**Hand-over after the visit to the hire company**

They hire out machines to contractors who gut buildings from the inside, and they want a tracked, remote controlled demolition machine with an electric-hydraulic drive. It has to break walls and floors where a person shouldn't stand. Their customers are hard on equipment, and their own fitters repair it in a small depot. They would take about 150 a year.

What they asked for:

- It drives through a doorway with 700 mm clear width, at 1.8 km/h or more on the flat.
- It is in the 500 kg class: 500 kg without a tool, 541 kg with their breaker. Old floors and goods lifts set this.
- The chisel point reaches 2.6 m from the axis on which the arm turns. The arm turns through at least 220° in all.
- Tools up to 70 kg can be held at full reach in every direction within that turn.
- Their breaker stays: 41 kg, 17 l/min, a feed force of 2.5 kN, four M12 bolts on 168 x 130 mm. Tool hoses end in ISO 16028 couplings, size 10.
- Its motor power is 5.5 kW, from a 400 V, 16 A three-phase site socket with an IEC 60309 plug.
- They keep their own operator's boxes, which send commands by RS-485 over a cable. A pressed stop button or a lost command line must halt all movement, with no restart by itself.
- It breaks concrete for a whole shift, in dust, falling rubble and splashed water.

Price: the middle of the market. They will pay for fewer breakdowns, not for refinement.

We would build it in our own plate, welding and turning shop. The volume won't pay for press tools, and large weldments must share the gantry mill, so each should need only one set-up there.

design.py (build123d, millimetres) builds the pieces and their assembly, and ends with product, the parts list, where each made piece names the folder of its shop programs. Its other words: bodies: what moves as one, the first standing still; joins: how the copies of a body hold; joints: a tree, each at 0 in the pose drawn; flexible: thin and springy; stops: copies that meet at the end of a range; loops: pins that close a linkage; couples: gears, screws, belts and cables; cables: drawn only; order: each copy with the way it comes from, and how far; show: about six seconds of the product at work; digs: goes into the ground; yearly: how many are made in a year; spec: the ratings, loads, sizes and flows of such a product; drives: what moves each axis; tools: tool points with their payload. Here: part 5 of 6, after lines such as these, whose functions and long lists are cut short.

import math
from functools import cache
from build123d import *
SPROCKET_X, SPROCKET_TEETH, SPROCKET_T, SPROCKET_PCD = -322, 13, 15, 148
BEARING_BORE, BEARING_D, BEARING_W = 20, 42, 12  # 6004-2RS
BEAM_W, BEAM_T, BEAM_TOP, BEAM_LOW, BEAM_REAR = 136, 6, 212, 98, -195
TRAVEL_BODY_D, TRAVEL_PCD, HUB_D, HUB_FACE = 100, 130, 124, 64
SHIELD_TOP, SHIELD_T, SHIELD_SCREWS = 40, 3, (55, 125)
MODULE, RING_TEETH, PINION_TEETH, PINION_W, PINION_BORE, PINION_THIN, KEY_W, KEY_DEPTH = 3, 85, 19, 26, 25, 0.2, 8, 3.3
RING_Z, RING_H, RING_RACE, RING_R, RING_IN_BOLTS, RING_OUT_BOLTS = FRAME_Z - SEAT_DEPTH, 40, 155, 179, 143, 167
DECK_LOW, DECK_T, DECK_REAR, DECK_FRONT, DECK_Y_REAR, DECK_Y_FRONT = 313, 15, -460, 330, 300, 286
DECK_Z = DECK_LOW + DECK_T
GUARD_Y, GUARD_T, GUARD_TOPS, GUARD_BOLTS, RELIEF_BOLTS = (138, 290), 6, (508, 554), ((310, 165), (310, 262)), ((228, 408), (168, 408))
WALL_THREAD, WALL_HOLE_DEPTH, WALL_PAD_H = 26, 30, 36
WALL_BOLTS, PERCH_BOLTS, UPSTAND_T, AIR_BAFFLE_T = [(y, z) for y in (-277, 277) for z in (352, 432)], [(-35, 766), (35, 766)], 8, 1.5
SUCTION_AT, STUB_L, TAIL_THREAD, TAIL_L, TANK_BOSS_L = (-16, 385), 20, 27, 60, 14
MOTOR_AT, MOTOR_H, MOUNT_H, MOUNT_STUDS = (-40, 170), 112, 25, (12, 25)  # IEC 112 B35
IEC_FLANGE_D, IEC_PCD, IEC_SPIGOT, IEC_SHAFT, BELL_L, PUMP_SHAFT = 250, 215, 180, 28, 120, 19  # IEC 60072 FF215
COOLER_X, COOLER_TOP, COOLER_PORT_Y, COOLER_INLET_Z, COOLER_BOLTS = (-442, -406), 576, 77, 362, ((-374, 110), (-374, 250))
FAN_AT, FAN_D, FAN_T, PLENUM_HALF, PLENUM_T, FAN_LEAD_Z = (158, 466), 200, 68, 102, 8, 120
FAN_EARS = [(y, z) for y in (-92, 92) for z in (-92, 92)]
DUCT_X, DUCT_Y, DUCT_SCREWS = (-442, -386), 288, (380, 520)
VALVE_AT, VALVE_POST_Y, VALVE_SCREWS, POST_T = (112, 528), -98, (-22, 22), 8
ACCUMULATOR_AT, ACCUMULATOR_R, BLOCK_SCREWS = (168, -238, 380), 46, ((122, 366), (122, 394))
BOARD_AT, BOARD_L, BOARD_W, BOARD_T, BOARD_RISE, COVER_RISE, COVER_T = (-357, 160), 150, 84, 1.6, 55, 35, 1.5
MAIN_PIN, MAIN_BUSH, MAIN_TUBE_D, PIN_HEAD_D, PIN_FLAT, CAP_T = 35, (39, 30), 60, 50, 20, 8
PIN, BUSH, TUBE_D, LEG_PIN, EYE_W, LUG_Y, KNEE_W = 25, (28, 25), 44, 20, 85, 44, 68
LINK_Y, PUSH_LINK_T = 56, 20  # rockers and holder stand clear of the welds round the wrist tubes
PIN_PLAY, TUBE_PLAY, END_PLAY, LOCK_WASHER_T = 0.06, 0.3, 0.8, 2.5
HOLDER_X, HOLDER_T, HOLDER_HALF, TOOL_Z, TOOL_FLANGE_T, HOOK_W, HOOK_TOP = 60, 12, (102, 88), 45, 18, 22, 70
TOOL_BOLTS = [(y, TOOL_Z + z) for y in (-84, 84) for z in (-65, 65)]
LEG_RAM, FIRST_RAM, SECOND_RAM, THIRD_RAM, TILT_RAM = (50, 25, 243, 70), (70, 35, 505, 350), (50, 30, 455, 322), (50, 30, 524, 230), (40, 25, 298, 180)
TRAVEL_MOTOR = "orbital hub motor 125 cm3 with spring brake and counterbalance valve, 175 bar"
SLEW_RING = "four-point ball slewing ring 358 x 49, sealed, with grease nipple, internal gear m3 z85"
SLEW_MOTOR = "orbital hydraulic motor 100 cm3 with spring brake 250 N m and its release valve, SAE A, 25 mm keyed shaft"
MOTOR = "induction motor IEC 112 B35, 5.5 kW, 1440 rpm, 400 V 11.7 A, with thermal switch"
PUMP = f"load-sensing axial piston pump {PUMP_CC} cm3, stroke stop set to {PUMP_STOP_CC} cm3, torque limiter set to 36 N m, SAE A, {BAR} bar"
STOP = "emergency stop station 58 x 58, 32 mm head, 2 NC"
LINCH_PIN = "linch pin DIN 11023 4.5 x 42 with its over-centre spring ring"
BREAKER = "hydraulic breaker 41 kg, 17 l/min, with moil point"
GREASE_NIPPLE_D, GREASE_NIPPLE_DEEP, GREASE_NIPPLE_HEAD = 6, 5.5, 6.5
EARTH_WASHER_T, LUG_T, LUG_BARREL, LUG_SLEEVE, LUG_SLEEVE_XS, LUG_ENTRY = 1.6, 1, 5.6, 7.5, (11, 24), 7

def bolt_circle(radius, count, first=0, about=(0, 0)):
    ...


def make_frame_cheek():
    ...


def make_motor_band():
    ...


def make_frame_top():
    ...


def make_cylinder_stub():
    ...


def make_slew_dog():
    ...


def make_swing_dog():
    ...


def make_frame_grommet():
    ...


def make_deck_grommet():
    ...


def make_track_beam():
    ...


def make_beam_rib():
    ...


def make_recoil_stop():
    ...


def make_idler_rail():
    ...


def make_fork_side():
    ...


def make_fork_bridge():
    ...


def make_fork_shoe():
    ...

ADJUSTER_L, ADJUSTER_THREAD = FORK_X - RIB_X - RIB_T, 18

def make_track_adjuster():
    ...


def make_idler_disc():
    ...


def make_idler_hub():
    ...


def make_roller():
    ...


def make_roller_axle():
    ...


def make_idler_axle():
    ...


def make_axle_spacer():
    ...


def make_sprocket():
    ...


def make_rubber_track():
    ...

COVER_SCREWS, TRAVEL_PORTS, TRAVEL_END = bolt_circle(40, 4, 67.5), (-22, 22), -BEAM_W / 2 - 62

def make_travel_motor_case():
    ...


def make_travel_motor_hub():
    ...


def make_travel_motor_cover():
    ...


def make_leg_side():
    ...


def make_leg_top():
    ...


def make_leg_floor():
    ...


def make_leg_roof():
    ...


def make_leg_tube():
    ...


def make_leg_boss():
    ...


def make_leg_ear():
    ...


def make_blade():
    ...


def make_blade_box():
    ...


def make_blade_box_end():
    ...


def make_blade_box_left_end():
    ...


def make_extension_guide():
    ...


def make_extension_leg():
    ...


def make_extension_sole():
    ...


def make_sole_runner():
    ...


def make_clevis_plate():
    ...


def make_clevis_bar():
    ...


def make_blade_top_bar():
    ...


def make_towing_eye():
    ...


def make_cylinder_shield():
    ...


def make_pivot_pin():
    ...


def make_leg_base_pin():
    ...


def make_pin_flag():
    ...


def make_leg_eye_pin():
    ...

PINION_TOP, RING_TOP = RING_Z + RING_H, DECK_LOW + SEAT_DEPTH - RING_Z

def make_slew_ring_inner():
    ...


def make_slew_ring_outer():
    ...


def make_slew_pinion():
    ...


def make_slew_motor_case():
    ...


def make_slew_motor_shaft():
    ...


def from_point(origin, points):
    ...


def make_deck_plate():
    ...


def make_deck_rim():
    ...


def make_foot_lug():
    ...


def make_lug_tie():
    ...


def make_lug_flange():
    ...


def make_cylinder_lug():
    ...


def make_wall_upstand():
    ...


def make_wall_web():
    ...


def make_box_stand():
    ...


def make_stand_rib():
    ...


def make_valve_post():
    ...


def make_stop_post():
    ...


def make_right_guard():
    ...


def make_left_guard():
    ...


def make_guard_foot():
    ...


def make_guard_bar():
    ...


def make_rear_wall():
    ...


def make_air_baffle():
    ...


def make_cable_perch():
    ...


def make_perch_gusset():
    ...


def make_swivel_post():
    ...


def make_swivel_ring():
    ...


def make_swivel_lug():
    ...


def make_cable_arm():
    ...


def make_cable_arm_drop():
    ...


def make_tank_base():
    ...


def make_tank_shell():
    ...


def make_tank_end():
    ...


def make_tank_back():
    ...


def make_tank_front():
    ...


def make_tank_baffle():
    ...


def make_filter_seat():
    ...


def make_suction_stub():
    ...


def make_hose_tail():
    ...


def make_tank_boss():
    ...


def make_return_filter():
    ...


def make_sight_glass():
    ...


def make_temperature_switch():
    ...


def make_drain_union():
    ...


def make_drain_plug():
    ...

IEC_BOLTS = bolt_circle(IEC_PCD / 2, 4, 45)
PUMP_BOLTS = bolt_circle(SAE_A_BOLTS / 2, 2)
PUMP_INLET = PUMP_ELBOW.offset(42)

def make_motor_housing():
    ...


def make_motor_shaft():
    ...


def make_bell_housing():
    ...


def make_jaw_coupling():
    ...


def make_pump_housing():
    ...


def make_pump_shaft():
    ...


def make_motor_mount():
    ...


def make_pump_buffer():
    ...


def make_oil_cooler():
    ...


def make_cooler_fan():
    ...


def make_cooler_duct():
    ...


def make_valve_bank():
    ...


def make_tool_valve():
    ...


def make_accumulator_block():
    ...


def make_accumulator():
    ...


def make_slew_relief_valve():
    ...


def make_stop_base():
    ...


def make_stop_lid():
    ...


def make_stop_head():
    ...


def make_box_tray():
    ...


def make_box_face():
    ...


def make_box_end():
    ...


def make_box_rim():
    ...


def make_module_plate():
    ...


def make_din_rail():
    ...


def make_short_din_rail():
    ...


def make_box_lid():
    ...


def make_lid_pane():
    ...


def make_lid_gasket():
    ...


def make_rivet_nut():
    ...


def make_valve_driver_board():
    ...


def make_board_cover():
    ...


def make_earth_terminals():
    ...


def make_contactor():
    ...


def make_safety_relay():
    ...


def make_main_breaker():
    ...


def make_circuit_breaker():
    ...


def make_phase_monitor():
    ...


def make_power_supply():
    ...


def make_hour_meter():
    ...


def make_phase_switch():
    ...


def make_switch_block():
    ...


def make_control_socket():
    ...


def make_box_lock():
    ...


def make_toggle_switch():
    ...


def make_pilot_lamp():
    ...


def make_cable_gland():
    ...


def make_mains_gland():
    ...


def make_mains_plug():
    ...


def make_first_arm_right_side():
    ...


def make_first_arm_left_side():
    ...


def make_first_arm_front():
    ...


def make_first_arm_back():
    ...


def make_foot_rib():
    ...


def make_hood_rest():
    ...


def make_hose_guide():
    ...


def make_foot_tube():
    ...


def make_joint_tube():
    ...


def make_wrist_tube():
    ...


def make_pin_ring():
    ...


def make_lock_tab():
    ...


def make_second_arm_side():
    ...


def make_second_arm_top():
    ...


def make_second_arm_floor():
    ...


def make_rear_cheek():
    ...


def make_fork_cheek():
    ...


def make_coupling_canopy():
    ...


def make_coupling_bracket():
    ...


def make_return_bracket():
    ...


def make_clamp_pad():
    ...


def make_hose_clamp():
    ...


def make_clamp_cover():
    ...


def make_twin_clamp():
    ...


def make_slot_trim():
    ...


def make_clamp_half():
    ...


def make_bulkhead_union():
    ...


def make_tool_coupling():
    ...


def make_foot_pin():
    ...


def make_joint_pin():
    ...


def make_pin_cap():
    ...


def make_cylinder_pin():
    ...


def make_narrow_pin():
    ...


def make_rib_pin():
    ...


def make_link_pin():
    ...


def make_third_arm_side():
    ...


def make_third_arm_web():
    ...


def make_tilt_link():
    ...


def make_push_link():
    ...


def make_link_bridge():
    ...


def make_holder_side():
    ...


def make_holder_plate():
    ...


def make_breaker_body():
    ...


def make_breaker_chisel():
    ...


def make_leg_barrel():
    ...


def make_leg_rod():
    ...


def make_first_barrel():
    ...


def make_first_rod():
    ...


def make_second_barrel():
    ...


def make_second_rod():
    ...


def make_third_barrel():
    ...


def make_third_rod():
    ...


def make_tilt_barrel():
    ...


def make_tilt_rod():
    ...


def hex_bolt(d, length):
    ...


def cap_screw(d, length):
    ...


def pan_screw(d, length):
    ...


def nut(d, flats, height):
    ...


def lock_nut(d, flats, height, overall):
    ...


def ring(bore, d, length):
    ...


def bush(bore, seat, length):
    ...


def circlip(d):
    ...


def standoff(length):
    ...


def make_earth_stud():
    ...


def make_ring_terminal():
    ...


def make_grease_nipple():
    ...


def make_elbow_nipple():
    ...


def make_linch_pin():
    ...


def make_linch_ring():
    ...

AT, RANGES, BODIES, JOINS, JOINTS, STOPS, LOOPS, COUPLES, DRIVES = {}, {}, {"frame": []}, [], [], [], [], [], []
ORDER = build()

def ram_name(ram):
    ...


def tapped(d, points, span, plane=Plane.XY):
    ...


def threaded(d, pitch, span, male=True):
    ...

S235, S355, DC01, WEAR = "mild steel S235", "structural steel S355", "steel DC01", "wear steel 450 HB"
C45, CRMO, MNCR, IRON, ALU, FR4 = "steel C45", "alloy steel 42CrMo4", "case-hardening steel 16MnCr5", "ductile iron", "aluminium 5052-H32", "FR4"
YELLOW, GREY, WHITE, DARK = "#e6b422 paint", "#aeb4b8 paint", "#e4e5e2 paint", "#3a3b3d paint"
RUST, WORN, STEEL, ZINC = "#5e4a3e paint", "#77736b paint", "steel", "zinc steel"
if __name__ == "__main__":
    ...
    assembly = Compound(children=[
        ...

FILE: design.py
        *[place * make_frame_cheek() for place in AT["Frame cheek"]],  # Frame cheek
        *[place * make_motor_band() for place in AT["Motor band"]],  # Motor band
        *[place * make_cylinder_stub() for place in AT["Cylinder stub"]],  # Cylinder stub
        *[place * make_frame_top() for place in AT["Frame top"]],  # Frame top
        *[place * make_slew_dog() for place in AT["Slew dog"]],  # Slew dog
        *[place * make_track_beam() for place in AT["Track beam"]],  # Track beam
        *[place * make_beam_rib() for place in AT["Beam rib"]],  # Beam rib
        *[place * make_recoil_stop() for place in AT["Recoil stop"]],  # Recoil stop
        *[place * make_roller() for place in AT["Roller"]],  # Roller
        *[place * make_roller_axle() for place in AT["Roller axle"]],  # Roller axle
        *[place * ring(BEARING_BORE, 27, BEARING_W) for place in AT["Bearing inner ring"]],  # Bearing inner ring
        *[place * ring(27.5, BEARING_D, BEARING_W) for place in AT["Bearing outer ring"]],  # Bearing outer ring
        *[place * make_axle_spacer() for place in AT["Axle spacer"]],  # Axle spacer
        *[place * hex_bolt(10, 20) for place in AT["Bolt M10x20"]],  # Bolt M10x20
        *[place * make_fork_bridge() for place in AT["Fork bridge"]],  # Fork bridge
        *[place * make_fork_side() for place in AT["Fork side"]],  # Fork side
        *[place * make_fork_shoe() for place in AT["Fork shoe"]],  # Fork shoe
        *[place * make_track_adjuster() for place in AT["Track adjuster"]],  # Track adjuster
        *[place * make_idler_hub() for place in AT["Idler hub"]],  # Idler hub
        *[place * make_idler_disc() for place in AT["Idler disc"]],  # Idler disc
        *[place * make_idler_axle() for place in AT["Idler axle"]],  # Idler axle
        *[place * hex_bolt(10, 25) for place in AT["Bolt M10x25"]],  # Bolt M10x25
        *[place * make_idler_rail() for place in AT["Idler rail"]],  # Idler rail
        *[place * hex_bolt(8, 20) for place in AT["Bolt M8x20"]],  # Bolt M8x20
        *[place * make_leg_barrel() for place in AT["Leg barrel"]],  # Leg barrel
        *[place * make_leg_rod() for place in AT["Leg rod"]],  # Leg rod
        *[place * make_leg_base_pin() for place in AT["Leg base pin"]],  # Leg base pin
        *[place * hex_bolt(8, 16) for place in AT["Bolt M8x16"]],  # Bolt M8x16
        *[place * make_cylinder_shield() for place in AT["Cylinder shield"]],  # Cylinder shield
        *[place * hex_bolt(6, 12) for place in AT["Bolt M6x12"]],  # Bolt M6x12
        *[place * make_blade() for place in AT["Blade"]],  # Blade
        *[place * make_blade_box() for place in AT["Blade box"]],  # Blade box
        *[place * make_extension_guide() for place in AT["Extension guide"]],  # Extension guide
        *[place * make_blade_box_end() for place in AT["Blade box end"]],  # Blade box end
        *[place * make_blade_box_left_end() for place in AT["Blade box left end"]],  # Blade box left end
        *[place * make_clevis_bar() for place in AT["Clevis bar"]],  # Clevis bar
        *[place * make_linch_pin() for place in AT["Linch pin"]],  # Linch pin
        *[place * make_linch_ring() for place in AT["Linch ring"]],  # Linch ring
        *[place * make_clevis_plate() for place in AT["Clevis plate"]],  # Clevis plate
        *[place * make_extension_leg() for place in AT["Extension leg"]],  # Extension leg
        *[place * make_extension_sole() for place in AT["Extension sole"]],  # Extension sole
        *[place * make_sole_runner() for place in AT["Sole runner"]],  # Sole runner
        *[place * make_blade_top_bar() for place in AT["Blade top bar"]],  # Blade top bar
        *[place * make_towing_eye() for place in AT["Towing eye"]],  # Towing eye
        *[place * make_leg_ear() for place in AT["Leg ear"]],  # Leg ear
        *[place * make_leg_side() for place in AT["Leg side"]],  # Leg side
        *[place * make_leg_top() for place in AT["Leg top"]],  # Leg top
        *[place * make_leg_floor() for place in AT["Leg floor"]],  # Leg floor
        *[place * make_leg_roof() for place in AT["Leg roof"]],  # Leg roof
        *[place * make_leg_tube() for place in AT["Leg tube"]],  # Leg tube
        *[place * make_leg_boss() for place in AT["Leg boss"]],  # Leg boss
        *[place * make_pin_flag() for place in AT["Pin flag"]],  # Pin flag
        *[place * bush(PIN, *BUSH) for place in AT["Bush 25"]],  # Bush 25
        *[place * hex_bolt(8, 10) for place in AT["Bolt M8x10"]],  # Bolt M8x10
        *[place * make_pivot_pin() for place in AT["Pivot pin"]],  # Pivot pin
        *[place * hex_bolt(6, 16) for place in AT["Bolt M6x16"]],  # Bolt M6x16
        *[place * make_grease_nipple() for place in AT["Grease nipple"]],  # Grease nipple
        *[place * make_elbow_nipple() for place in AT["Elbow nipple"]],  # Elbow nipple
        *[place * make_leg_eye_pin() for place in AT["Leg eye pin"]],  # Leg eye pin
        *[place * circlip(20) for place in AT["Circlip 20"]],  # Circlip 20
        *[place * make_travel_motor_case() for place in AT["Travel motor case"]],  # Travel motor case
        *[place * make_travel_motor_hub() for place in AT["Travel motor hub"]],  # Travel motor hub
        *[place * make_travel_motor_cover() for place in AT["Travel motor cover"]],  # Travel motor cover
        *[place * cap_screw(6, 10) for place in AT["Cap screw M6x10"]],  # Cap screw M6x10
        *[place * make_sprocket() for place in AT["Sprocket"]],  # Sprocket
        *[place * cap_screw(8, 25) for place in AT["Cap screw M8x25"]],  # Cap screw M8x25

        *[place * make_rubber_track() for place in AT["Rubber track"]],  # Rubber track
        *[place * make_frame_grommet() for place in AT["Frame grommet"]],  # Frame grommet
        *[place * make_slew_ring_inner() for place in AT["Slew ring inner"]],  # Slew ring inner
        *[place * make_slew_ring_outer() for place in AT["Slew ring outer"]],  # Slew ring outer
        *[place * cap_screw(10, 40) for place in AT["Cap screw M10x40"]],  # Cap screw M10x40
        *[place * make_deck_plate() for place in AT["Deck plate"]],  # Deck plate
        *[place * make_cylinder_lug() for place in AT["Cylinder lug"]],  # Cylinder lug
        *[place * make_lug_tie() for place in AT["Lug tie"]],  # Lug tie
        *[place * make_foot_lug() for place in AT["Foot lug"]],  # Foot lug
        *[place * make_lug_flange() for place in AT["Lug flange"]],  # Lug flange
        *[place * make_deck_rim() for place in AT["Deck rim"]],  # Deck rim
        *[place * make_lock_tab() for place in AT["Lock tab"]],  # Lock tab
        *[place * make_wall_upstand() for place in AT["Wall upstand"]],  # Wall upstand
        *[place * make_wall_web() for place in AT["Wall web"]],  # Wall web
        *[place * make_box_stand() for place in AT["Box stand"]],  # Box stand
        *[place * make_stand_rib() for place in AT["Stand rib"]],  # Stand rib
        *[place * make_valve_post() for place in AT["Valve post"]],  # Valve post
        *[place * make_stop_post() for place in AT["Stop post"]],  # Stop post
        *[place * make_deck_grommet() for place in AT["Deck grommet"]],  # Deck grommet
        *[place * make_earth_stud() for place in AT["Earth stud"]],  # Earth stud
        *[place * ring(8.4, 16, EARTH_WASHER_T) for place in AT["Washer M8"]],  # Washer M8
        *[place * make_ring_terminal() for place in AT["Ring terminal"]],  # Ring terminal
        *[place * lock_nut(6, 10, 5.2, 7) for place in AT["Lock nut M6"]],  # Lock nut M6
        *[place * hex_bolt(10, 30) for place in AT["Bolt M10x30"]],  # Bolt M10x30
        *[place * make_slew_motor_case() for place in AT["Slew motor case"]],  # Slew motor case
        *[place * make_slew_motor_shaft() for place in AT["Slew motor shaft"]],  # Slew motor shaft
        *[place * make_slew_pinion() for place in AT["Slew pinion"]],  # Slew pinion
        *[place * ring(8.4, 32, 3) for place in AT["Shaft end washer"]],  # Shaft end washer
        *[place * hex_bolt(12, 30) for place in AT["Bolt M12x30"]],  # Bolt M12x30
        *[place * hex_bolt(12, 35) for place in AT["Bolt M12x35"]],  # Bolt M12x35
        *[place * make_rear_wall() for place in AT["Rear wall"]],  # Rear wall
        *[place * make_air_baffle() for place in AT["Air baffle"]],  # Air baffle
        *[place * hex_bolt(12, 25) for place in AT["Bolt M12x25"]],  # Bolt M12x25
        *[place * make_cable_perch() for place in AT["Cable perch"]],  # Cable perch
        *[place * make_swivel_post() for place in AT["Swivel post"]],  # Swivel post
        *[place * make_perch_gusset() for place in AT["Perch gusset"]],  # Perch gusset
        *[place * make_swing_dog() for place in AT["Swing dog"]],  # Swing dog
        *[place * make_swivel_ring() for place in AT["Swivel ring"]],  # Swivel ring
        *[place * make_swivel_lug() for place in AT["Swivel lug"]],  # Swivel lug
        *[place * make_cable_arm() for place in AT["Cable arm"]],  # Cable arm
        *[place * make_cable_arm_drop() for place in AT["Cable arm drop"]],  # Cable arm drop
        *[place * hex_bolt(8, 30) for place in AT["Bolt M8x30"]],  # Bolt M8x30
        *[place * lock_nut(8, 13, 6.8, 9.2) for place in AT["Lock nut M8"]],  # Lock nut M8
        *[place * make_mains_plug() for place in AT["Mains plug"]],  # Mains plug
        *[place * circlip(70) for place in AT["Circlip 70"]],  # Circlip 70
        *[place * make_tank_base() for place in AT["Tank base"]],  # Tank base
        *[place * make_tank_back() for place in AT["Tank back"]],  # Tank back
        *[place * make_tank_shell() for place in AT["Tank shell"]],  # Tank shell
        *[place * make_tank_end() for place in AT["Tank end"]],  # Tank end
        *[place * make_tank_baffle() for place in AT["Tank baffle"]],  # Tank baffle
        *[place * make_tank_front() for place in AT["Tank front"]],  # Tank front
        *[place * make_filter_seat() for place in AT["Filter seat"]],  # Filter seat
        *[place * make_suction_stub() for place in AT["Suction stub"]],  # Suction stub
        *[place * make_tank_boss() for place in AT["Tank boss"]],  # Tank boss
        *[place * make_sight_glass() for place in AT["Sight glass"]],  # Sight glass
        *[place * make_temperature_switch() for place in AT["Temperature switch"]],  # Temperature switch
        *[place * make_drain_union() for place in AT["Drain union"]],  # Drain union
        *[place * make_drain_plug() for place in AT["Drain plug"]],  # Drain plug
        *[place * make_hose_tail() for place in AT["Hose tail"]],  # Hose tail
        *[place * make_return_filter() for place in AT["Return filter"]],  # Return filter
        *[place * make_oil_cooler() for place in AT["Oil cooler"]],  # Oil cooler
        *[place * make_cooler_fan() for place in AT["Cooler fan"]],  # Cooler fan
        *[place * make_cooler_duct() for place in AT["Cooler duct"]],  # Cooler duct
        *[place * make_valve_bank() for place in AT["Valve bank"]],  # Valve bank
        *[place * make_tool_valve() for place in AT["Tool valve"]],  # Tool valve
        *[place * make_accumulator_block() for place in AT["Accumulator block"]],  # Accumulator block
        *[place * cap_screw(8, 60) for place in AT["Cap screw M8x60"]],  # Cap screw M8x60
        *[place * make_accumulator() for place in AT["Accumulator"]],  # Accumulator
        *[place * make_stop_base() for place in AT["Stop base"]],  # Stop base
        *[place * pan_screw(4, 8) for place in AT["Pan screw M4x8"]],  # Pan screw M4x8
        *[place * make_stop_lid() for place in AT["Stop lid"]],  # Stop lid
        *[place * make_stop_head() for place in AT["Stop head"]],  # Stop head
        *[place * make_motor_mount() for place in AT["Motor mount"]],  # Motor mount
        *[place * make_pump_buffer() for place in AT["Pump buffer"]],  # Pump buffer
        *[place * make_motor_housing() for place in AT["Motor housing"]],  # Motor housing
        *[place * make_motor_shaft() for place in AT["Motor shaft"]],  # Motor shaft
        *[place * make_jaw_coupling() for place in AT["Jaw coupling"]],  # Jaw coupling
        *[place * make_bell_housing() for place in AT["Bell housing"]],  # Bell housing
        *[place * make_pump_housing() for place in AT["Pump housing"]],  # Pump housing
        *[place * make_pump_shaft() for place in AT["Pump shaft"]],  # Pump shaft
        *[place * cap_screw(10, 30) for place in AT["Cap screw M10x30"]],  # Cap screw M10x30
        *[place * lock_nut(10, 16, 8.4, 11.4) for place in AT["Lock nut M10"]],  # Lock nut M10
        *[place * make_first_barrel() for place in AT["First barrel"]],  # First barrel
        *[place * make_first_rod() for place in AT["First rod"]],  # First rod
        *[place * make_cylinder_pin() for place in AT["Cylinder pin"]],  # Cylinder pin
        *[place * circlip(25) for place in AT["Circlip 25"]],  # Circlip 25
        *[place * make_first_arm_front() for place in AT["First arm front"]],  # First arm front
        *[place * make_first_arm_right_side() for place in AT["First arm right side"]],  # First arm right side
        *[place * make_first_arm_left_side() for place in AT["First arm left side"]],  # First arm left side
        *[place * make_first_arm_back() for place in AT["First arm back"]],  # First arm back
        *[place * make_foot_tube() for place in AT["Foot tube"]],  # Foot tube
        *[place * make_joint_tube() for place in AT["Joint tube"]],  # Joint tube
        *[place * make_foot_rib() for place in AT["Foot rib"]],  # Foot rib
        *[place * make_pin_ring() for place in AT["Pin ring"]],  # Pin ring
        *[place * make_hood_rest() for place in AT["Hood rest"]],  # Hood rest
        *[place * make_hose_guide() for place in AT["Hose guide"]],  # Hose guide
        *[place * bush(MAIN_PIN, *MAIN_BUSH) for place in AT["Bush 35"]],  # Bush 35
        *[place * make_foot_pin() for place in AT["Foot pin"]],  # Foot pin
        *[place * make_pin_cap() for place in AT["Pin cap"]],  # Pin cap
        *[place * ring(13, 19.5, LOCK_WASHER_T) for place in AT["Lock washer M12"]],  # Lock washer M12
        *[place * make_narrow_pin() for place in AT["Narrow pin"]],  # Narrow pin
        *[place * make_second_barrel() for place in AT["Second barrel"]],  # Second barrel
        *[place * make_second_rod() for place in AT["Second rod"]],  # Second rod
        *[place * make_rib_pin() for place in AT["Rib pin"]],  # Rib pin
        *[place * make_second_arm_floor() for place in AT["Second arm floor"]],  # Second arm floor
        *[place * make_second_arm_side() for place in AT["Second arm side"]],  # Second arm side
        *[place * make_second_arm_top() for place in AT["Second arm top"]],  # Second arm top
        *[place * make_rear_cheek() for place in AT["Rear cheek"]],  # Rear cheek
        *[place * make_fork_cheek() for place in AT["Fork cheek"]],  # Fork cheek
        *[place * make_clamp_pad() for place in AT["Clamp pad"]],  # Clamp pad
        *[place * make_coupling_canopy() for place in AT["Coupling canopy"]],  # Coupling canopy
        *[place * make_coupling_bracket() for place in AT["Coupling bracket"]],  # Coupling bracket
        *[place * make_return_bracket() for place in AT["Return bracket"]],  # Return bracket
        *[place * make_clamp_half() for place in AT["Clamp half"]],  # Clamp half
        *[place * make_hose_clamp() for place in AT["Hose clamp"]],  # Hose clamp
        *[place * make_clamp_cover() for place in AT["Clamp cover"]],  # Clamp cover
        *[place * make_twin_clamp() for place in AT["Twin clamp"]],  # Twin clamp
        *[place * make_slot_trim() for place in AT["Slot trim"]],  # Slot trim
        *[place * hex_bolt(6, 40) for place in AT["Bolt M6x40"]],  # Bolt M6x40
        *[place * make_bulkhead_union() for place in AT["Bulkhead union"]],  # Bulkhead union
        *[place * nut(16, 22, 7) for place in AT["Bulkhead nut"]],  # Bulkhead nut
        *[place * make_tool_coupling() for place in AT["Tool coupling"]],  # Tool coupling
        *[place * make_joint_pin() for place in AT["Joint pin"]],  # Joint pin
        *[place * make_third_barrel() for place in AT["Third barrel"]],  # Third barrel
        *[place * make_third_rod() for place in AT["Third rod"]],  # Third rod
        *[place * make_third_arm_side() for place in AT["Third arm side"]],  # Third arm side
        *[place * make_third_arm_web() for place in AT["Third arm web"]],  # Third arm web
        *[place * make_wrist_tube() for place in AT["Wrist tube"]],  # Wrist tube
        *[place * make_tilt_barrel() for place in AT["Tilt barrel"]],  # Tilt barrel
        *[place * make_tilt_rod() for place in AT["Tilt rod"]],  # Tilt rod
        *[place * make_link_bridge() for place in AT["Link bridge"]],  # Link bridge
        *[place * make_push_link() for place in AT["Push link"]],  # Push link
        *[place * make_tilt_link() for place in AT["Tilt link"]],  # Tilt link
        *[place * bush(PIN, BUSH[0], PUSH_LINK_T) for place in AT["Link bush"]],  # Link bush
        *[place * make_link_pin() for place in AT["Link pin"]],  # Link pin
        *[place * make_holder_plate() for place in AT["Holder plate"]],  # Holder plate
        *[place * make_holder_side() for place in AT["Holder side"]],  # Holder side
        *[place * make_breaker_body() for place in AT["Breaker body"]],  # Breaker body
        *[place * make_breaker_chisel() for place in AT["Breaker chisel"]],  # Breaker chisel
        *[place * make_right_guard() for place in AT["Right guard"]],  # Right guard
        *[place * make_guard_foot() for place in AT["Guard foot"]],  # Guard foot
        *[place * make_guard_bar() for place in AT["Guard bar"]],  # Guard bar
        *[place * make_slew_relief_valve() for place in AT["Slew relief valve"]],  # Slew relief valve
        *[place * hex_bolt(10, 16) for place in AT["Bolt M10x16"]],  # Bolt M10x16
        *[place * make_left_guard() for place in AT["Left guard"]],  # Left guard
        *[place * make_box_tray() for place in AT["Box tray"]],  # Box tray
        *[place * make_module_plate() for place in AT["Module plate"]],  # Module plate
        *[place * make_box_face() for place in AT["Box face"]],  # Box face
        *[place * make_box_end() for place in AT["Box end"]],  # Box end
        *[place * make_box_rim() for place in AT["Box rim"]],  # Box rim
        *[place * make_cable_gland() for place in AT["Cable gland"]],  # Cable gland
        *[place * nut(20, 24, 5) for place in AT["Panel nut M20"]],  # Panel nut M20
        *[place * make_mains_gland() for place in AT["Mains gland"]],  # Mains gland
        *[place * nut(25, 30, 5) for place in AT["Panel nut M25"]],  # Panel nut M25
        *[place * make_din_rail() for place in AT["Din rail"]],  # Din rail
        *[place * make_short_din_rail() for place in AT["Short din rail"]],  # Short din rail
        *[place * pan_screw(4, 6) for place in AT["Pan screw M4x6"]],  # Pan screw M4x6
        *[place * make_contactor() for place in AT["Contactor"]],  # Contactor
        *[place * make_safety_relay() for place in AT["Safety relay"]],  # Safety relay
        *[place * make_circuit_breaker() for place in AT["Circuit breaker"]],  # Circuit breaker
        *[place * make_phase_monitor() for place in AT["Phase monitor"]],  # Phase monitor
        *[place * make_power_supply() for place in AT["Power supply"]],  # Power supply
        *[place * make_main_breaker() for place in AT["Main breaker"]],  # Main breaker
        *[place * make_earth_terminals() for place in AT["Earth terminals"]],  # Earth terminals
        *[place * make_hour_meter() for place in AT["Hour meter"]],  # Hour meter
        *[place * nut(40, 46, 5) for place in AT["Panel nut M40"]],  # Panel nut M40
        *[place * make_phase_switch() for place in AT["Phase switch"]],  # Phase switch
        *[place * make_switch_block() for place in AT["Switch block"]],  # Switch block
        *[place * make_control_socket() for place in AT["Control socket"]],  # Control socket
        *[place * nut(16, 19, 4) for place in AT["Panel nut M16"]],  # Panel nut M16
        *[place * make_box_lock() for place in AT["Box lock"]],  # Box lock
        *[place * make_toggle_switch() for place in AT["Toggle switch"]],  # Toggle switch
        *[place * nut(12, 14, 3) for place in AT["Panel nut M12"]],  # Panel nut M12
        *[place * make_pilot_lamp() for place in AT["Pilot lamp"]],  # Pilot lamp
        *[place * nut(8, 10, 2.5) for place in AT["Panel nut M8"]],  # Panel nut M8
        *[place * standoff(BOARD_RISE) for place in AT["Long standoff"]],  # Long standoff
        *[place * make_valve_driver_board() for place in AT["Valve driver board"]],  # Valve driver board
        *[place * standoff(COVER_RISE) for place in AT["Short standoff"]],  # Short standoff
        *[place * pan_screw(3, 6) for place in AT["Pan screw M3x6"]],  # Pan screw M3x6
        *[place * make_board_cover() for place in AT["Board cover"]],  # Board cover
        *[place * make_rivet_nut() for place in AT["Rivet nut"]],  # Rivet nut
        *[place * make_lid_gasket() for place in AT["Lid gasket"]],  # Lid gasket
        *[place * make_box_lid() for place in AT["Box lid"]],  # Box lid
        *[place * make_lid_pane() for place in AT["Lid pane"]],  # Lid pane
    ])

product = {
    "name": "Tracked demolition robot",
    "yearly": 150,
    "pieces": {
        "Frame floor": {"folder": "frame_floor", "material": S355, "finish": GREY},
        "Frame bulkhead": {"folder": "frame_bulkhead", "material": S355, "finish": GREY},
        "Pivot lug": {"folder": "pivot_lug", "material": S355, "finish": GREY},
        "Base lug": {"folder": "base_lug", "material": S355, "finish": GREY},
        "Frame side": {"folder": "frame_side", "material": S355, "finish": GREY},
        "Frame cheek": {"folder": "frame_cheek", "material": S355, "finish": GREY},
        "Motor band": {"folder": "motor_band", "material": S235, "finish": GREY},
        "Cylinder stub": {"folder": "cylinder_stub", "material": S355, "finish": GREY},
        "Frame top": {"folder": "frame_top", "material": S355, "finish": GREY},
        "Slew dog": {"folder": "slew_dog", "material": S355, "finish": GREY},
        "Track beam": {"folder": "track_beam", "material": S235, "finish": GREY},
        "Beam rib": {"folder": "beam_rib", "material": S355, "finish": GREY},
        "Recoil stop": {"folder": "recoil_stop", "material": S355, "finish": GREY},
        "Roller": {"folder": "roller", "material": C45, "finish": RUST},
        "Roller axle": {"folder": "roller_axle", "material": C45, "finish": STEEL},
        "Bearing inner ring": {"bought": "BEARING 6004"},
        "Bearing outer ring": {"bought": "BEARING 6004"},
        "Axle spacer": {"folder": "axle_spacer", "material": C45, "finish": STEEL},
        "Bolt M10x20": {"bought": "ISO4017 M10x20"},
        "Fork bridge": {"folder": "fork_bridge", "material": S355, "finish": GREY},
        "Fork side": {"folder": "fork_side", "material": S355, "finish": GREY},
        "Fork shoe": {"folder": "fork_shoe", "material": S355, "finish": GREY},
        "Track adjuster": {"bought": "track adjuster: grease cylinder with recoil spring, 6 kN preload, 10 kN at 18 stroke, 194 long", "material": "steel", "finish": DARK, "grams": 2500, "threads": tapped(10, [(0, 0)], (0, ADJUSTER_THREAD)) + tapped(10, [(0, 0)], (ADJUSTER_L, ADJUSTER_L - ADJUSTER_THREAD))},
        "Idler hub": {"folder": "idler_hub", "material": S355, "finish": RUST},
        "Idler disc": {"folder": "idler_disc", "material": S355, "finish": RUST},
        "Idler axle": {"folder": "idler_axle", "material": C45, "finish": STEEL},
        "Bolt M10x25": {"bought": "ISO4017 M10x25"},
        "Idler rail": {"folder": "idler_rail", "material": S355, "finish": GREY},
        "Bolt M8x20": {"bought": "ISO4017 M8x20"},
        "Leg barrel": {"bought": ram_name(LEG_RAM), "material": "steel", "finish": DARK, "grams": 2100, "threads": tapped(6, [(x, 0) for x in SHIELD_SCREWS], (SHIELD_TOP - SHIELD_T, SHIELD_TOP - SHIELD_T - 10))},
        "Leg rod": {"bought": ram_name(LEG_RAM), "material": "steel", "finish": "chrome", "grams": 1200},
        "Leg base pin": {"folder": "leg_base_pin", "material": CRMO, "finish": STEEL},
        "Bolt M8x16": {"bought": "ISO4017 M8x16"},
        "Cylinder shield": {"folder": "cylinder_shield", "material": S235, "finish": GREY},
        "Bolt M6x12": {"bought": "ISO4017 M6x12"},
        "Blade": {"folder": "blade", "material": S235, "finish": GREY},
        "Blade box": {"folder": "blade_box", "material": S235, "finish": GREY},
        "Extension guide": {"folder": "extension_guide", "material": S355, "finish": GREY},
        "Blade box end": {"folder": "blade_box_end", "material": S355, "finish": GREY},
        "Blade box left end": {"folder": "blade_box_left_end", "material": S355, "finish": GREY},
        "Clevis bar": {"folder": "clevis_bar", "material": CRMO, "finish": RUST},
        "Linch pin": {"bought": LINCH_PIN, "material": "steel", "finish": ZINC, "grams": 8},
        "Linch ring": {"bought": LINCH_PIN, "material": "spring steel", "finish": ZINC, "grams": 3.3},
        "Clevis plate": {"folder": "clevis_plate", "material": S355, "finish": GREY},
        "Extension leg": {"folder": "extension_leg", "material": S355, "finish": GREY},
        "Extension sole": {"folder": "extension_sole", "material": S355, "finish": GREY},
        "Sole runner": {"folder": "sole_runner", "material": S355, "finish": GREY},
        "Blade top bar": {"folder": "blade_top_bar", "material": S355, "finish": GREY},
        "Towing eye": {"folder": "towing_eye", "material": S355, "finish": RUST},
        "Leg ear": {"folder": "leg_ear", "material": S355, "finish": GREY},
        "Leg side": {"folder": "leg_side", "material": S355, "finish": GREY},
        "Leg top": {"folder": "leg_top", "material": S355, "finish": GREY},
        "Leg floor": {"folder": "leg_floor", "material": S355, "finish": GREY},
        "Leg roof": {"folder": "leg_roof", "material": S355, "finish": GREY},
        "Leg tube": {"folder": "leg_tube", "material": S355, "finish": GREY},
        "Leg boss": {"folder": "leg_boss", "material": S355, "finish": GREY},
        "Pin flag": {"folder": "pin_flag", "material": S355, "finish": RUST},
        "Bush 25": {"bought": "wrapped bronze bush 25 x 28 x 25, with grease pockets and lip seals", "material": "bronze", "finish": "bronze"},
        "Bolt M8x10": {"bought": "ISO4017 M8x10"},
        "Pivot pin": {"folder": "pivot_pin", "material": CRMO, "finish": STEEL},
        "Bolt M6x16": {"bought": "ISO4017 M6x16"},
        "Grease nipple": {"bought": "grease nipple M6, DIN 71412 A, straight", "material": "zinc steel", "finish": ZINC, "grams": 3.1, "threads": threaded(GREASE_NIPPLE_D, 1, (-GREASE_NIPPLE_DEEP, 0))},
        "Elbow nipple": {"bought": "grease nipple M6, DIN 71412 C, 90 degrees", "material": "zinc steel", "finish": ZINC, "grams": 8.3, "threads": threaded(GREASE_NIPPLE_D, 1, (-GREASE_NIPPLE_DEEP, 0))},
        "Leg eye pin": {"folder": "leg_eye_pin", "material": CRMO, "finish": STEEL},
        "Circlip 20": {"bought": "shaft circlip DIN 471 20 x 1.2", "material": "spring steel", "finish": "blackened steel", "flexible": True},
        "Travel motor case": {"bought": TRAVEL_MOTOR, "material": "cast iron", "finish": DARK, "grams": 5500, "threads": tapped(8, bolt_circle(TRAVEL_PCD / 2, 6, 30), (-BEAM_W / 2, 12 - BEAM_W / 2))},
        "Travel motor hub": {"bought": TRAVEL_MOTOR, "material": "cast iron", "finish": RUST, "grams": 4500, "threads": tapped(8, bolt_circle(SPROCKET_PCD / 2, 6), (-SPROCKET_T / 2, -SPROCKET_T / 2 - 11)) + tapped(6, COVER_SCREWS, (HUB_FACE - 2, HUB_FACE - 14))},
        "Travel motor cover": {"bought": TRAVEL_MOTOR, "material": "cast iron", "finish": "#5b7f96 paint", "grams": 400},
        "Cap screw M6x10": {"bought": "ISO4762 M6x10"},
        "Sprocket": {"folder": "sprocket", "material": WEAR, "finish": RUST},
        "Cap screw M8x25": {"bought": "ISO4762 M8x25"},
        "Rubber track": {"bought": "rubber track 132 x 50 x 35, steel cord, embedded bars", "material": "rubber", "finish": "#2b2b2d rubber", "grams": 13500},
        "Frame grommet": {"bought": "snap-in grommet for a 76 hole in 12 plate, NBR", "material": "rubber", "finish": "black rubber", "grams": 15},
        "Slew ring inner": {"bought": SLEW_RING, "material": "steel", "finish": DARK, "grams": 6200},
        "Slew ring outer": {"bought": SLEW_RING, "material": "steel", "finish": DARK, "grams": 6200, "threads": tapped(10, bolt_circle(RING_OUT_BOLTS, 12, 15), (RING_TOP, RING_TOP - 22))},
        "Cap screw M10x40": {"bought": "ISO4762 M10x40"},
        "Deck plate": {"folder": "deck_plate", "material": S355, "finish": YELLOW},
        "Cylinder lug": {"folder": "cylinder_lug", "material": S355, "finish": YELLOW},
        "Lug tie": {"folder": "lug_tie", "material": S355, "finish": YELLOW},
        "Foot lug": {"folder": "foot_lug", "material": S355, "finish": YELLOW},
        "Lug flange": {"folder": "lug_flange", "material": S355, "finish": YELLOW},
        "Deck rim": {"folder": "deck_rim", "material": S355, "finish": YELLOW},
        "Lock tab": {"folder": "lock_tab", "material": S355, "finish": YELLOW},
        "Wall upstand": {"folder": "wall_upstand", "material": S355, "finish": YELLOW},
        "Wall web": {"folder": "wall_web", "material": S355, "finish": DARK},
        "Box stand": {"folder": "box_stand", "material": S235, "finish": YELLOW},
        "Stand rib": {"folder": "stand_rib", "material": S355, "finish": YELLOW},
        "Valve post": {"folder": "valve_post", "material": S355, "finish": YELLOW},
        "Stop post": {"folder": "stop_post", "material": S355, "finish": DARK},
        "Deck grommet": {"bought": "snap-in grommet for a 76 hole in 15 plate, NBR", "material": "rubber", "finish": "black rubber", "grams": 18},
        "Earth stud": {"bought": "weld stud M6 x 16, ISO 13918 PT, steel 4.8, copper plated", "material": S235, "finish": "copper", "grams": 3, "threads": threaded(6, 1, (2, 16))},
        "Washer M8": {"bought": "ISO7089 M8"},
        "Ring terminal": {"bought": "insulated cable lug with an M6 eye, crimped, for 4-6 mm2", "material": "copper", "finish": "tin", "grams": 2.1},
        "Lock nut M6": {"bought": "ISO7040 M6"},
        "Bolt M10x30": {"bought": "ISO4017 M10x30"},
        "Slew motor case": {"bought": SLEW_MOTOR, "material": "cast iron", "finish": DARK, "grams": 7600},
        "Slew motor shaft": {"bought": SLEW_MOTOR, "material": "steel", "finish": STEEL, "grams": 500, "threads": tapped(8, [(0, 0)], (PINION_TOP - PINION_W + 0.5 - DECK_Z, PINION_TOP - PINION_W + 20.5 - DECK_Z))},
        "Slew pinion": {"folder": "slew_pinion", "material": MNCR, "finish": STEEL},
        "Shaft end washer": {"bought": "large washer 8.4 x 32 x 3", "material": "steel", "finish": ZINC},
        "Bolt M12x30": {"bought": "ISO4017 M12x30"},
        "Bolt M12x35": {"bought": "ISO4017 M12x35"},
        "Rear wall": {"folder": "rear_wall", "material": IRON, "finish": GREY, "threads": tapped(12, WALL_BOLTS + PERCH_BOLTS, (0, WALL_THREAD))},
        "Air baffle": {"folder": "air_baffle", "material": DC01, "finish": DARK},
        "Bolt M12x25": {"bought": "ISO4017 M12x25"},
        "Cable perch": {"folder": "cable_perch", "material": S235, "finish": WORN},
        "Swivel post": {"folder": "swivel_post", "material": S355, "finish": WORN},
        "Perch gusset": {"folder": "perch_gusset", "material": S355, "finish": WORN},
        "Swing dog": {"folder": "swing_dog", "material": S355, "finish": WORN},
        "Swivel ring": {"folder": "swivel_ring", "material": S355, "finish": WORN},
        "Swivel lug": {"folder": "swivel_lug", "material": S355, "finish": WORN},
        "Cable arm": {"folder": "cable_arm", "material": S355, "finish": WORN},
        "Cable arm drop": {"folder": "cable_arm_drop", "material": S355, "finish": WORN},
        "Bolt M8x30": {"bought": "ISO4017 M8x30"},
        "Lock nut M8": {"bought": "ISO7040 M8"},
        "Mains plug": {"bought": "plug IEC 60309, 400 V 16 A, 5-pole", "material": "pa6", "finish": "#c8302c plastic", "grams": 180},
        "Circlip 70": {"bought": "shaft circlip DIN 471 70 x 2.5", "material": "spring steel", "finish": "blackened steel", "flexible": True},
        "Tank base": {"folder": "tank_base", "material": S235, "finish": GREY},
        "Tank back": {"folder": "tank_back", "material": S235, "finish": GREY},
        "Tank shell": {"folder": "tank_shell", "material": S235, "finish": GREY},
        "Tank end": {"folder": "tank_end", "material": S235, "finish": GREY},
        "Tank baffle": {"folder": "tank_baffle", "material": S235, "finish": GREY},
        "Tank front": {"folder": "tank_front", "material": S235, "finish": GREY},
        "Filter seat": {"folder": "filter_seat", "material": S235, "finish": GREY},
        "Suction stub": {"folder": "suction_stub", "material": S235, "finish": GREY},
        "Tank boss": {"folder": "tank_boss", "material": S235, "finish": GREY},
        "Sight glass": {"bought": "oil sight glass M16 x 1.5 with sealing ring", "material": "brass", "finish": "brass", "grams": 40, "threads": threaded(16, 1.5, (0, -10))},
        "Temperature switch": {"bought": "oil temperature switch 80 C, 1 NC, M16 x 1.5 with sealing ring", "material": "brass", "finish": "brass", "grams": 70, "threads": threaded(16, 1.5, (0, -10))},
        "Drain union": {"bought": "hose union M16 x 1.5 with sealing ring", "material": "steel", "finish": ZINC, "grams": 50, "threads": threaded(16, 1.5, (0, -10))},
        "Drain plug": {"bought": "drain plug M16 x 1.5 with sealing ring", "material": "steel", "finish": ZINC, "grams": 30, "threads": threaded(16, 1.5, (0, -10))},
        "Hose tail": {"bought": "hose tail M27 x 2 for 25 mm suction hose, with sealing ring and two bolt clamps", "material": "steel", "finish": ZINC, "grams": 440, "threads": threaded(TAIL_THREAD, 2, (0, -16))},
        "Return filter": {"bought": "tank-top return filter with breather and flange seal, 10 um, 40 l/min", "material": "aluminium", "finish": "#b9bec2 paint", "grams": 1100},
        "Oil cooler": {"bought": "oil cooler core 230 x 248, 3 kW with its fan, 25 bar", "material": "aluminium", "finish": "#30343a paint", "grams": 2700, "threads": tapped(6, [(sum(COOLER_X) / 2, z) for z in DUCT_SCREWS], (2 - DUCT_Y, 14 - DUCT_Y), Plane.XZ) + tapped(6, from_point(FAN_AT, FAN_EARS), (COOLER_X[0], COOLER_X[0] + 12), Plane.YZ)},
        "Cooler fan": {"bought": "axial fan 200 x 60, 400 V three-phase 70 W, 500 m3/h at 80 Pa, with finger guard and plenum", "material": "aluminium", "finish": DARK, "grams": 1900},
        "Cooler duct": {"folder": "cooler_duct", "material": DC01, "finish": GREY},
        "Valve bank": {"bought": "proportional valve bank, 10 sections, load sensing, relief 180 bar, 30 l/min, pilot coils 24 V 0.35 A", "material": "cast iron", "finish": DARK, "grams": 21000},
        "Tool valve": {"bought": "tool circuit valve with pressure filter, 30 l/min, 250 bar, coil 24 V 0.35 A", "material": "cast iron", "finish": RUST, "grams": 4800, "threads": tapped(8, [(0, dz) for dz in VALVE_SCREWS], (0, 16))},
        "Accumulator block": {"bought": "accumulator mounting block, M18 x 1.5", "material": "steel", "finish": WORN, "grams": 850, "threads": tapped(18, [ACCUMULATOR_AT[1:]], (ACCUMULATOR_AT[0], ACCUMULATOR_AT[0] - 14), Plane.YZ)},
        "Cap screw M8x60": {"bought": "ISO4762 M8x60"},
        "Accumulator": {"bought": "diaphragm accumulator 0.32 l, 210 bar, M18 x 1.5", "material": "steel", "finish": "#6b4a3a paint", "grams": 1400, "threads": threaded(18, 1.5, (0, -12))},
        "Stop base": {"bought": STOP, "material": "abs", "finish": "#2a2a2c plastic", "grams": 60},
        "Pan screw M4x8": {"bought": "ISO7045 M4x8"},
        "Stop lid": {"bought": STOP, "material": "abs", "finish": "#e9b51c plastic", "grams": 35},
        "Stop head": {"bought": STOP, "material": "pa6", "finish": "#d8433c plastic", "grams": 25},
        "Motor mount": {"bought": "rubber mount 40 x 25, M10 studs 12 and 25 long", "material": "rubber", "finish": "black rubber", "grams": 90, "threads": threaded(10, 1.5, (0, -MOUNT_STUDS[0])) + threaded(10, 1.5, (MOUNT_H, MOUNT_H + MOUNT_STUDS[1]))},
        "Pump buffer": {"bought": "rubber buffer 40 x 30, one M10 stud 12 long", "material": "rubber", "finish": "black rubber", "grams": 70, "threads": threaded(10, 1.5, (0, -MOUNT_STUDS[0]))},
        "Motor housing": {"bought": MOTOR, "material": "aluminium", "finish": "#6f9fc0 paint", "grams": 27000},
        "Motor shaft": {"bought": MOTOR, "material": "steel", "finish": STEEL, "grams": 8000},
        "Jaw coupling": {"bought": "jaw coupling size 24, keyed bores 28 and 19", "material": "steel", "finish": STEEL, "grams": 900},
        "Bell housing": {"bought": f"bell housing, IEC FF215 to SAE A, {BELL_L} long, with a support pad", "material": "aluminium", "finish": "aluminium", "grams": 2850, "threads": tapped(12, IEC_BOLTS, (0, 16), Plane.YZ) + tapped(10, PUMP_BOLTS, (BELL_L, BELL_L - 16), Plane.YZ)},
        "Pump housing": {"bought": PUMP, "material": "cast iron", "finish": "#1c2026 paint", "grams": 10200, "threads": tapped(TAIL_THREAD, [(0, 0)], (0, -20), PUMP_INLET)},
        "Pump shaft": {"bought": PUMP, "material": "steel", "finish": STEEL, "grams": 300},
        "Cap screw M10x30": {"bought": "ISO4762 M10x30"},
        "Lock nut M10": {"bought": "ISO7040 M10"},
        "First barrel": {"bought": ram_name(FIRST_RAM), "material": "steel", "finish": DARK, "grams": 6000},
        "First rod": {"bought": ram_name(FIRST_RAM), "material": "steel", "finish": "chrome", "grams": 4600},
        "Cylinder pin": {"folder": "cylinder_pin", "material": CRMO, "finish": RUST},
        "Circlip 25": {"bought": "shaft circlip DIN 471 25 x 1.2", "material": "spring steel", "finish": "blackened steel", "flexible": True},
        "First arm front": {"folder": "first_arm_front", "material": S235, "finish": YELLOW},
        "First arm right side": {"folder": "first_arm_right_side", "material": S235, "finish": YELLOW},
        "First arm left side": {"folder": "first_arm_left_side", "material": S235, "finish": YELLOW},
        "First arm back": {"folder": "first_arm_back", "material": S355, "finish": YELLOW},
        "Foot tube": {"folder": "foot_tube", "material": S355, "finish": YELLOW},
        "Joint tube": {"folder": "joint_tube", "material": S355, "finish": YELLOW},
        "Foot rib": {"folder": "foot_rib", "material": S355, "finish": YELLOW},
        "Pin ring": {"folder": "pin_ring", "material": S355, "finish": YELLOW},
        "Hood rest": {"folder": "hood_rest", "material": S235, "finish": YELLOW},
        "Hose guide": {"folder": "hose_guide", "material": S235, "finish": YELLOW},
        "Bush 35": {"bought": "wrapped bronze bush 35 x 39 x 30, with grease pockets and lip seals", "material": "bronze", "finish": "bronze"},
        "Foot pin": {"folder": "foot_pin", "material": CRMO, "finish": YELLOW},
        "Pin cap": {"folder": "pin_cap", "material": C45, "finish": YELLOW},
        "Lock washer M12": {"bought": "wedge-lock washer pair 13 x 19.5 x 2.5", "material": "steel", "finish": ZINC},
        "Narrow pin": {"folder": "narrow_pin", "material": CRMO, "finish": RUST},
        "Second barrel": {"bought": ram_name(SECOND_RAM), "material": "steel", "finish": DARK, "grams": 4300},
        "Second rod": {"bought": ram_name(SECOND_RAM), "material": "steel", "finish": "chrome", "grams": 3100},
        "Rib pin": {"folder": "rib_pin", "material": CRMO, "finish": RUST},
        "Second arm floor": {"folder": "second_arm_floor", "material": S355, "finish": YELLOW},
        "Second arm side": {"folder": "second_arm_side", "material": S355, "finish": YELLOW},
        "Second arm top": {"folder": "second_arm_top", "material": S235, "finish": YELLOW},
        "Rear cheek": {"folder": "rear_cheek", "material": S355, "finish": YELLOW},
        "Fork cheek": {"folder": "fork_cheek", "material": S355, "finish": YELLOW},
        "Clamp pad": {"folder": "clamp_pad", "material": S355, "finish": YELLOW},
        "Coupling canopy": {"folder": "coupling_canopy", "material": S235, "finish": YELLOW},
        "Coupling bracket": {"folder": "coupling_bracket", "material": S355, "finish": "#4a2a24 paint"},
        "Return bracket": {"folder": "return_bracket", "material": S355, "finish": GREY},
        "Clamp half": {"bought": "multi-line hose clamp, 3 x 14 mm, lower half", "material": "aluminium", "finish": YELLOW, "grams": 50},
        "Hose clamp": {"bought": "hose clamp DIN 3015, 19 mm", "material": "pp", "finish": "#4fa6a8 plastic", "grams": 25},
        "Clamp cover": {"bought": "cover plate for a hose clamp DIN 3015", "material": "steel", "finish": DARK, "grams": 39},
        "Twin clamp": {"bought": "twin hose clamp DIN 3015, 14 mm, with its cover plate", "material": "pp", "finish": "#4fa6a8 plastic", "grams": 45},
        "Slot trim": {"bought": "snap-in edge trim for 6 plate, NBR, closed to a ring", "material": "rubber", "finish": "black rubber", "grams": 9},
        "Bolt M6x40": {"bought": "ISO4017 M6x40"},
        "Bulkhead union": {"bought": "bulkhead union M16 x 1.5 with crimped hose ends", "material": "steel", "finish": ZINC, "grams": 110, "threads": threaded(16, 1.5, (0, -16))},
        "Bulkhead nut": {"bought": "bulkhead nut M16 x 1.5", "material": "steel", "finish": ZINC, "threads": threaded(16, 1.5, (0, 7), False)},

        "Tool coupling": {"bought": "tool coupling ISO 16028 size 10, bulkhead M16 x 1.5", "material": "steel", "finish": ZINC, "grams": 230, "threads": threaded(16, 1.5, (0, -16))},
        "Joint pin": {"folder": "joint_pin", "material": CRMO, "finish": YELLOW},
        "Third barrel": {"bought": ram_name(THIRD_RAM), "material": "steel", "finish": DARK, "grams": 3700},
        "Third rod": {"bought": ram_name(THIRD_RAM), "material": "steel", "finish": "chrome", "grams": 3500},
        "Third arm side": {"folder": "third_arm_side", "material": S355, "finish": YELLOW},
        "Third arm web": {"folder": "third_arm_web", "material": S355, "finish": YELLOW},
        "Wrist tube": {"folder": "wrist_tube", "material": S355, "finish": YELLOW},
        "Tilt barrel": {"bought": ram_name(TILT_RAM), "material": "steel", "finish": DARK, "grams": 2700},
        "Tilt rod": {"bought": ram_name(TILT_RAM), "material": "steel", "finish": "chrome", "grams": 1700},
        "Link bridge": {"folder": "link_bridge", "material": S355, "finish": DARK},
        "Push link": {"folder": "push_link", "material": S355, "finish": DARK},
        "Tilt link": {"folder": "tilt_link", "material": S355, "finish": DARK},
        "Link bush": {"bought": "wrapped bronze bush 25 x 28 x 20, with grease hole, pockets and lip seals", "material": "bronze", "finish": "bronze"},
        "Link pin": {"folder": "link_pin", "material": CRMO, "finish": RUST},
        "Holder plate": {"folder": "holder_plate", "material": S355, "finish": DARK},
        "Holder side": {"folder": "holder_side", "material": S355, "finish": DARK},
        "Breaker body": {"bought": BREAKER, "material": "steel", "finish": YELLOW, "grams": 39000, "threads": tapped(12, from_point((0, -TOOL_Z), TOOL_BOLTS), (0, TOOL_FLANGE_T))},
        "Breaker chisel": {"bought": BREAKER, "material": "steel", "finish": STEEL, "grams": 2000},
        "Right guard": {"folder": "right_guard", "material": S355, "finish": GREY},
        "Guard foot": {"folder": "guard_foot", "material": S355, "finish": GREY},
        "Guard bar": {"folder": "guard_bar", "material": S355, "finish": GREY},
        "Slew relief valve": {"bought": "crossover relief valve for the slew, 120 bar", "material": "steel", "finish": WORN, "grams": 900, "threads": tapped(8, [(-y, z) for y, z in RELIEF_BOLTS], (DECK_FRONT, DECK_FRONT - 16), Plane.YZ)},
        "Bolt M10x16": {"bought": "ISO4017 M10x16"},
        "Left guard": {"folder": "left_guard", "material": S355, "finish": GREY},
        "Box tray": {"folder": "box_tray", "material": DC01, "finish": WHITE},
        "Module plate": {"folder": "module_plate", "material": S235, "finish": WHITE},
        "Box face": {"folder": "box_face", "material": DC01, "finish": WHITE},
        "Box end": {"folder": "box_end", "material": DC01, "finish": WHITE},
        "Box rim": {"folder": "box_rim", "material": DC01, "finish": WHITE},
        "Cable gland": {"bought": "cable gland M20 x 1.5", "material": "pa6", "finish": "#9a9c9e plastic", "grams": 12, "threads": threaded(20, 1.5, (0, -10))},
        "Panel nut M20": {"bought": "panel nut M20 x 1.5", "material": "brass", "finish": "nickel", "threads": threaded(20, 1.5, (0, 5), False)},
        "Mains gland": {"bought": "cable gland M25 x 1.5, with strain relief", "material": "pa6", "finish": "#9a9c9e plastic", "grams": 20, "threads": threaded(25, 1.5, (0, -10))},
        "Panel nut M25": {"bought": "panel nut M25 x 1.5", "material": "brass", "finish": "nickel", "threads": threaded(25, 1.5, (0, 5), False)},
        "Din rail": {"bought": "top-hat rail TH35 x 7.5, EN 60715, 166 long", "material": "steel", "finish": ZINC},
        "Short din rail": {"bought": "top-hat rail TH35 x 7.5, EN 60715, 90 long", "material": "steel", "finish": ZINC},
        "Pan screw M4x6": {"bought": "ISO7045 M4x6"},
        "Contactor": {"bought": "contactor 3-pole 18 A AC-3, coil 24 V, with 1 NO and 1 NC mirror contact, for top-hat rail", "material": "pa6", "finish": "#55585c plastic", "grams": 480},
        "Safety relay": {"bought": "safety relay 24 V, two channels, monitored start, 3 NO 6 A, for top-hat rail", "material": "pa6", "finish": "#e9b51c plastic", "grams": 190},
        "Circuit breaker": {"bought": "circuit breaker 3-pole 4 A for the control supply, for top-hat rail", "material": "pa6", "finish": "#d5d5d0 plastic", "grams": 340},
        "Phase monitor": {"bought": "phase monitor relay 3 x 400 V, sequence and loss, for top-hat rail", "material": "pa6", "finish": "#d5d5d0 plastic", "grams": 110},
        "Power supply": {"bought": "power supply 400 V to 24 V 5 A, with 30 A for 15 ms to clear a fuse, for top-hat rail", "material": "aluminium", "finish": "aluminium", "grams": 620},
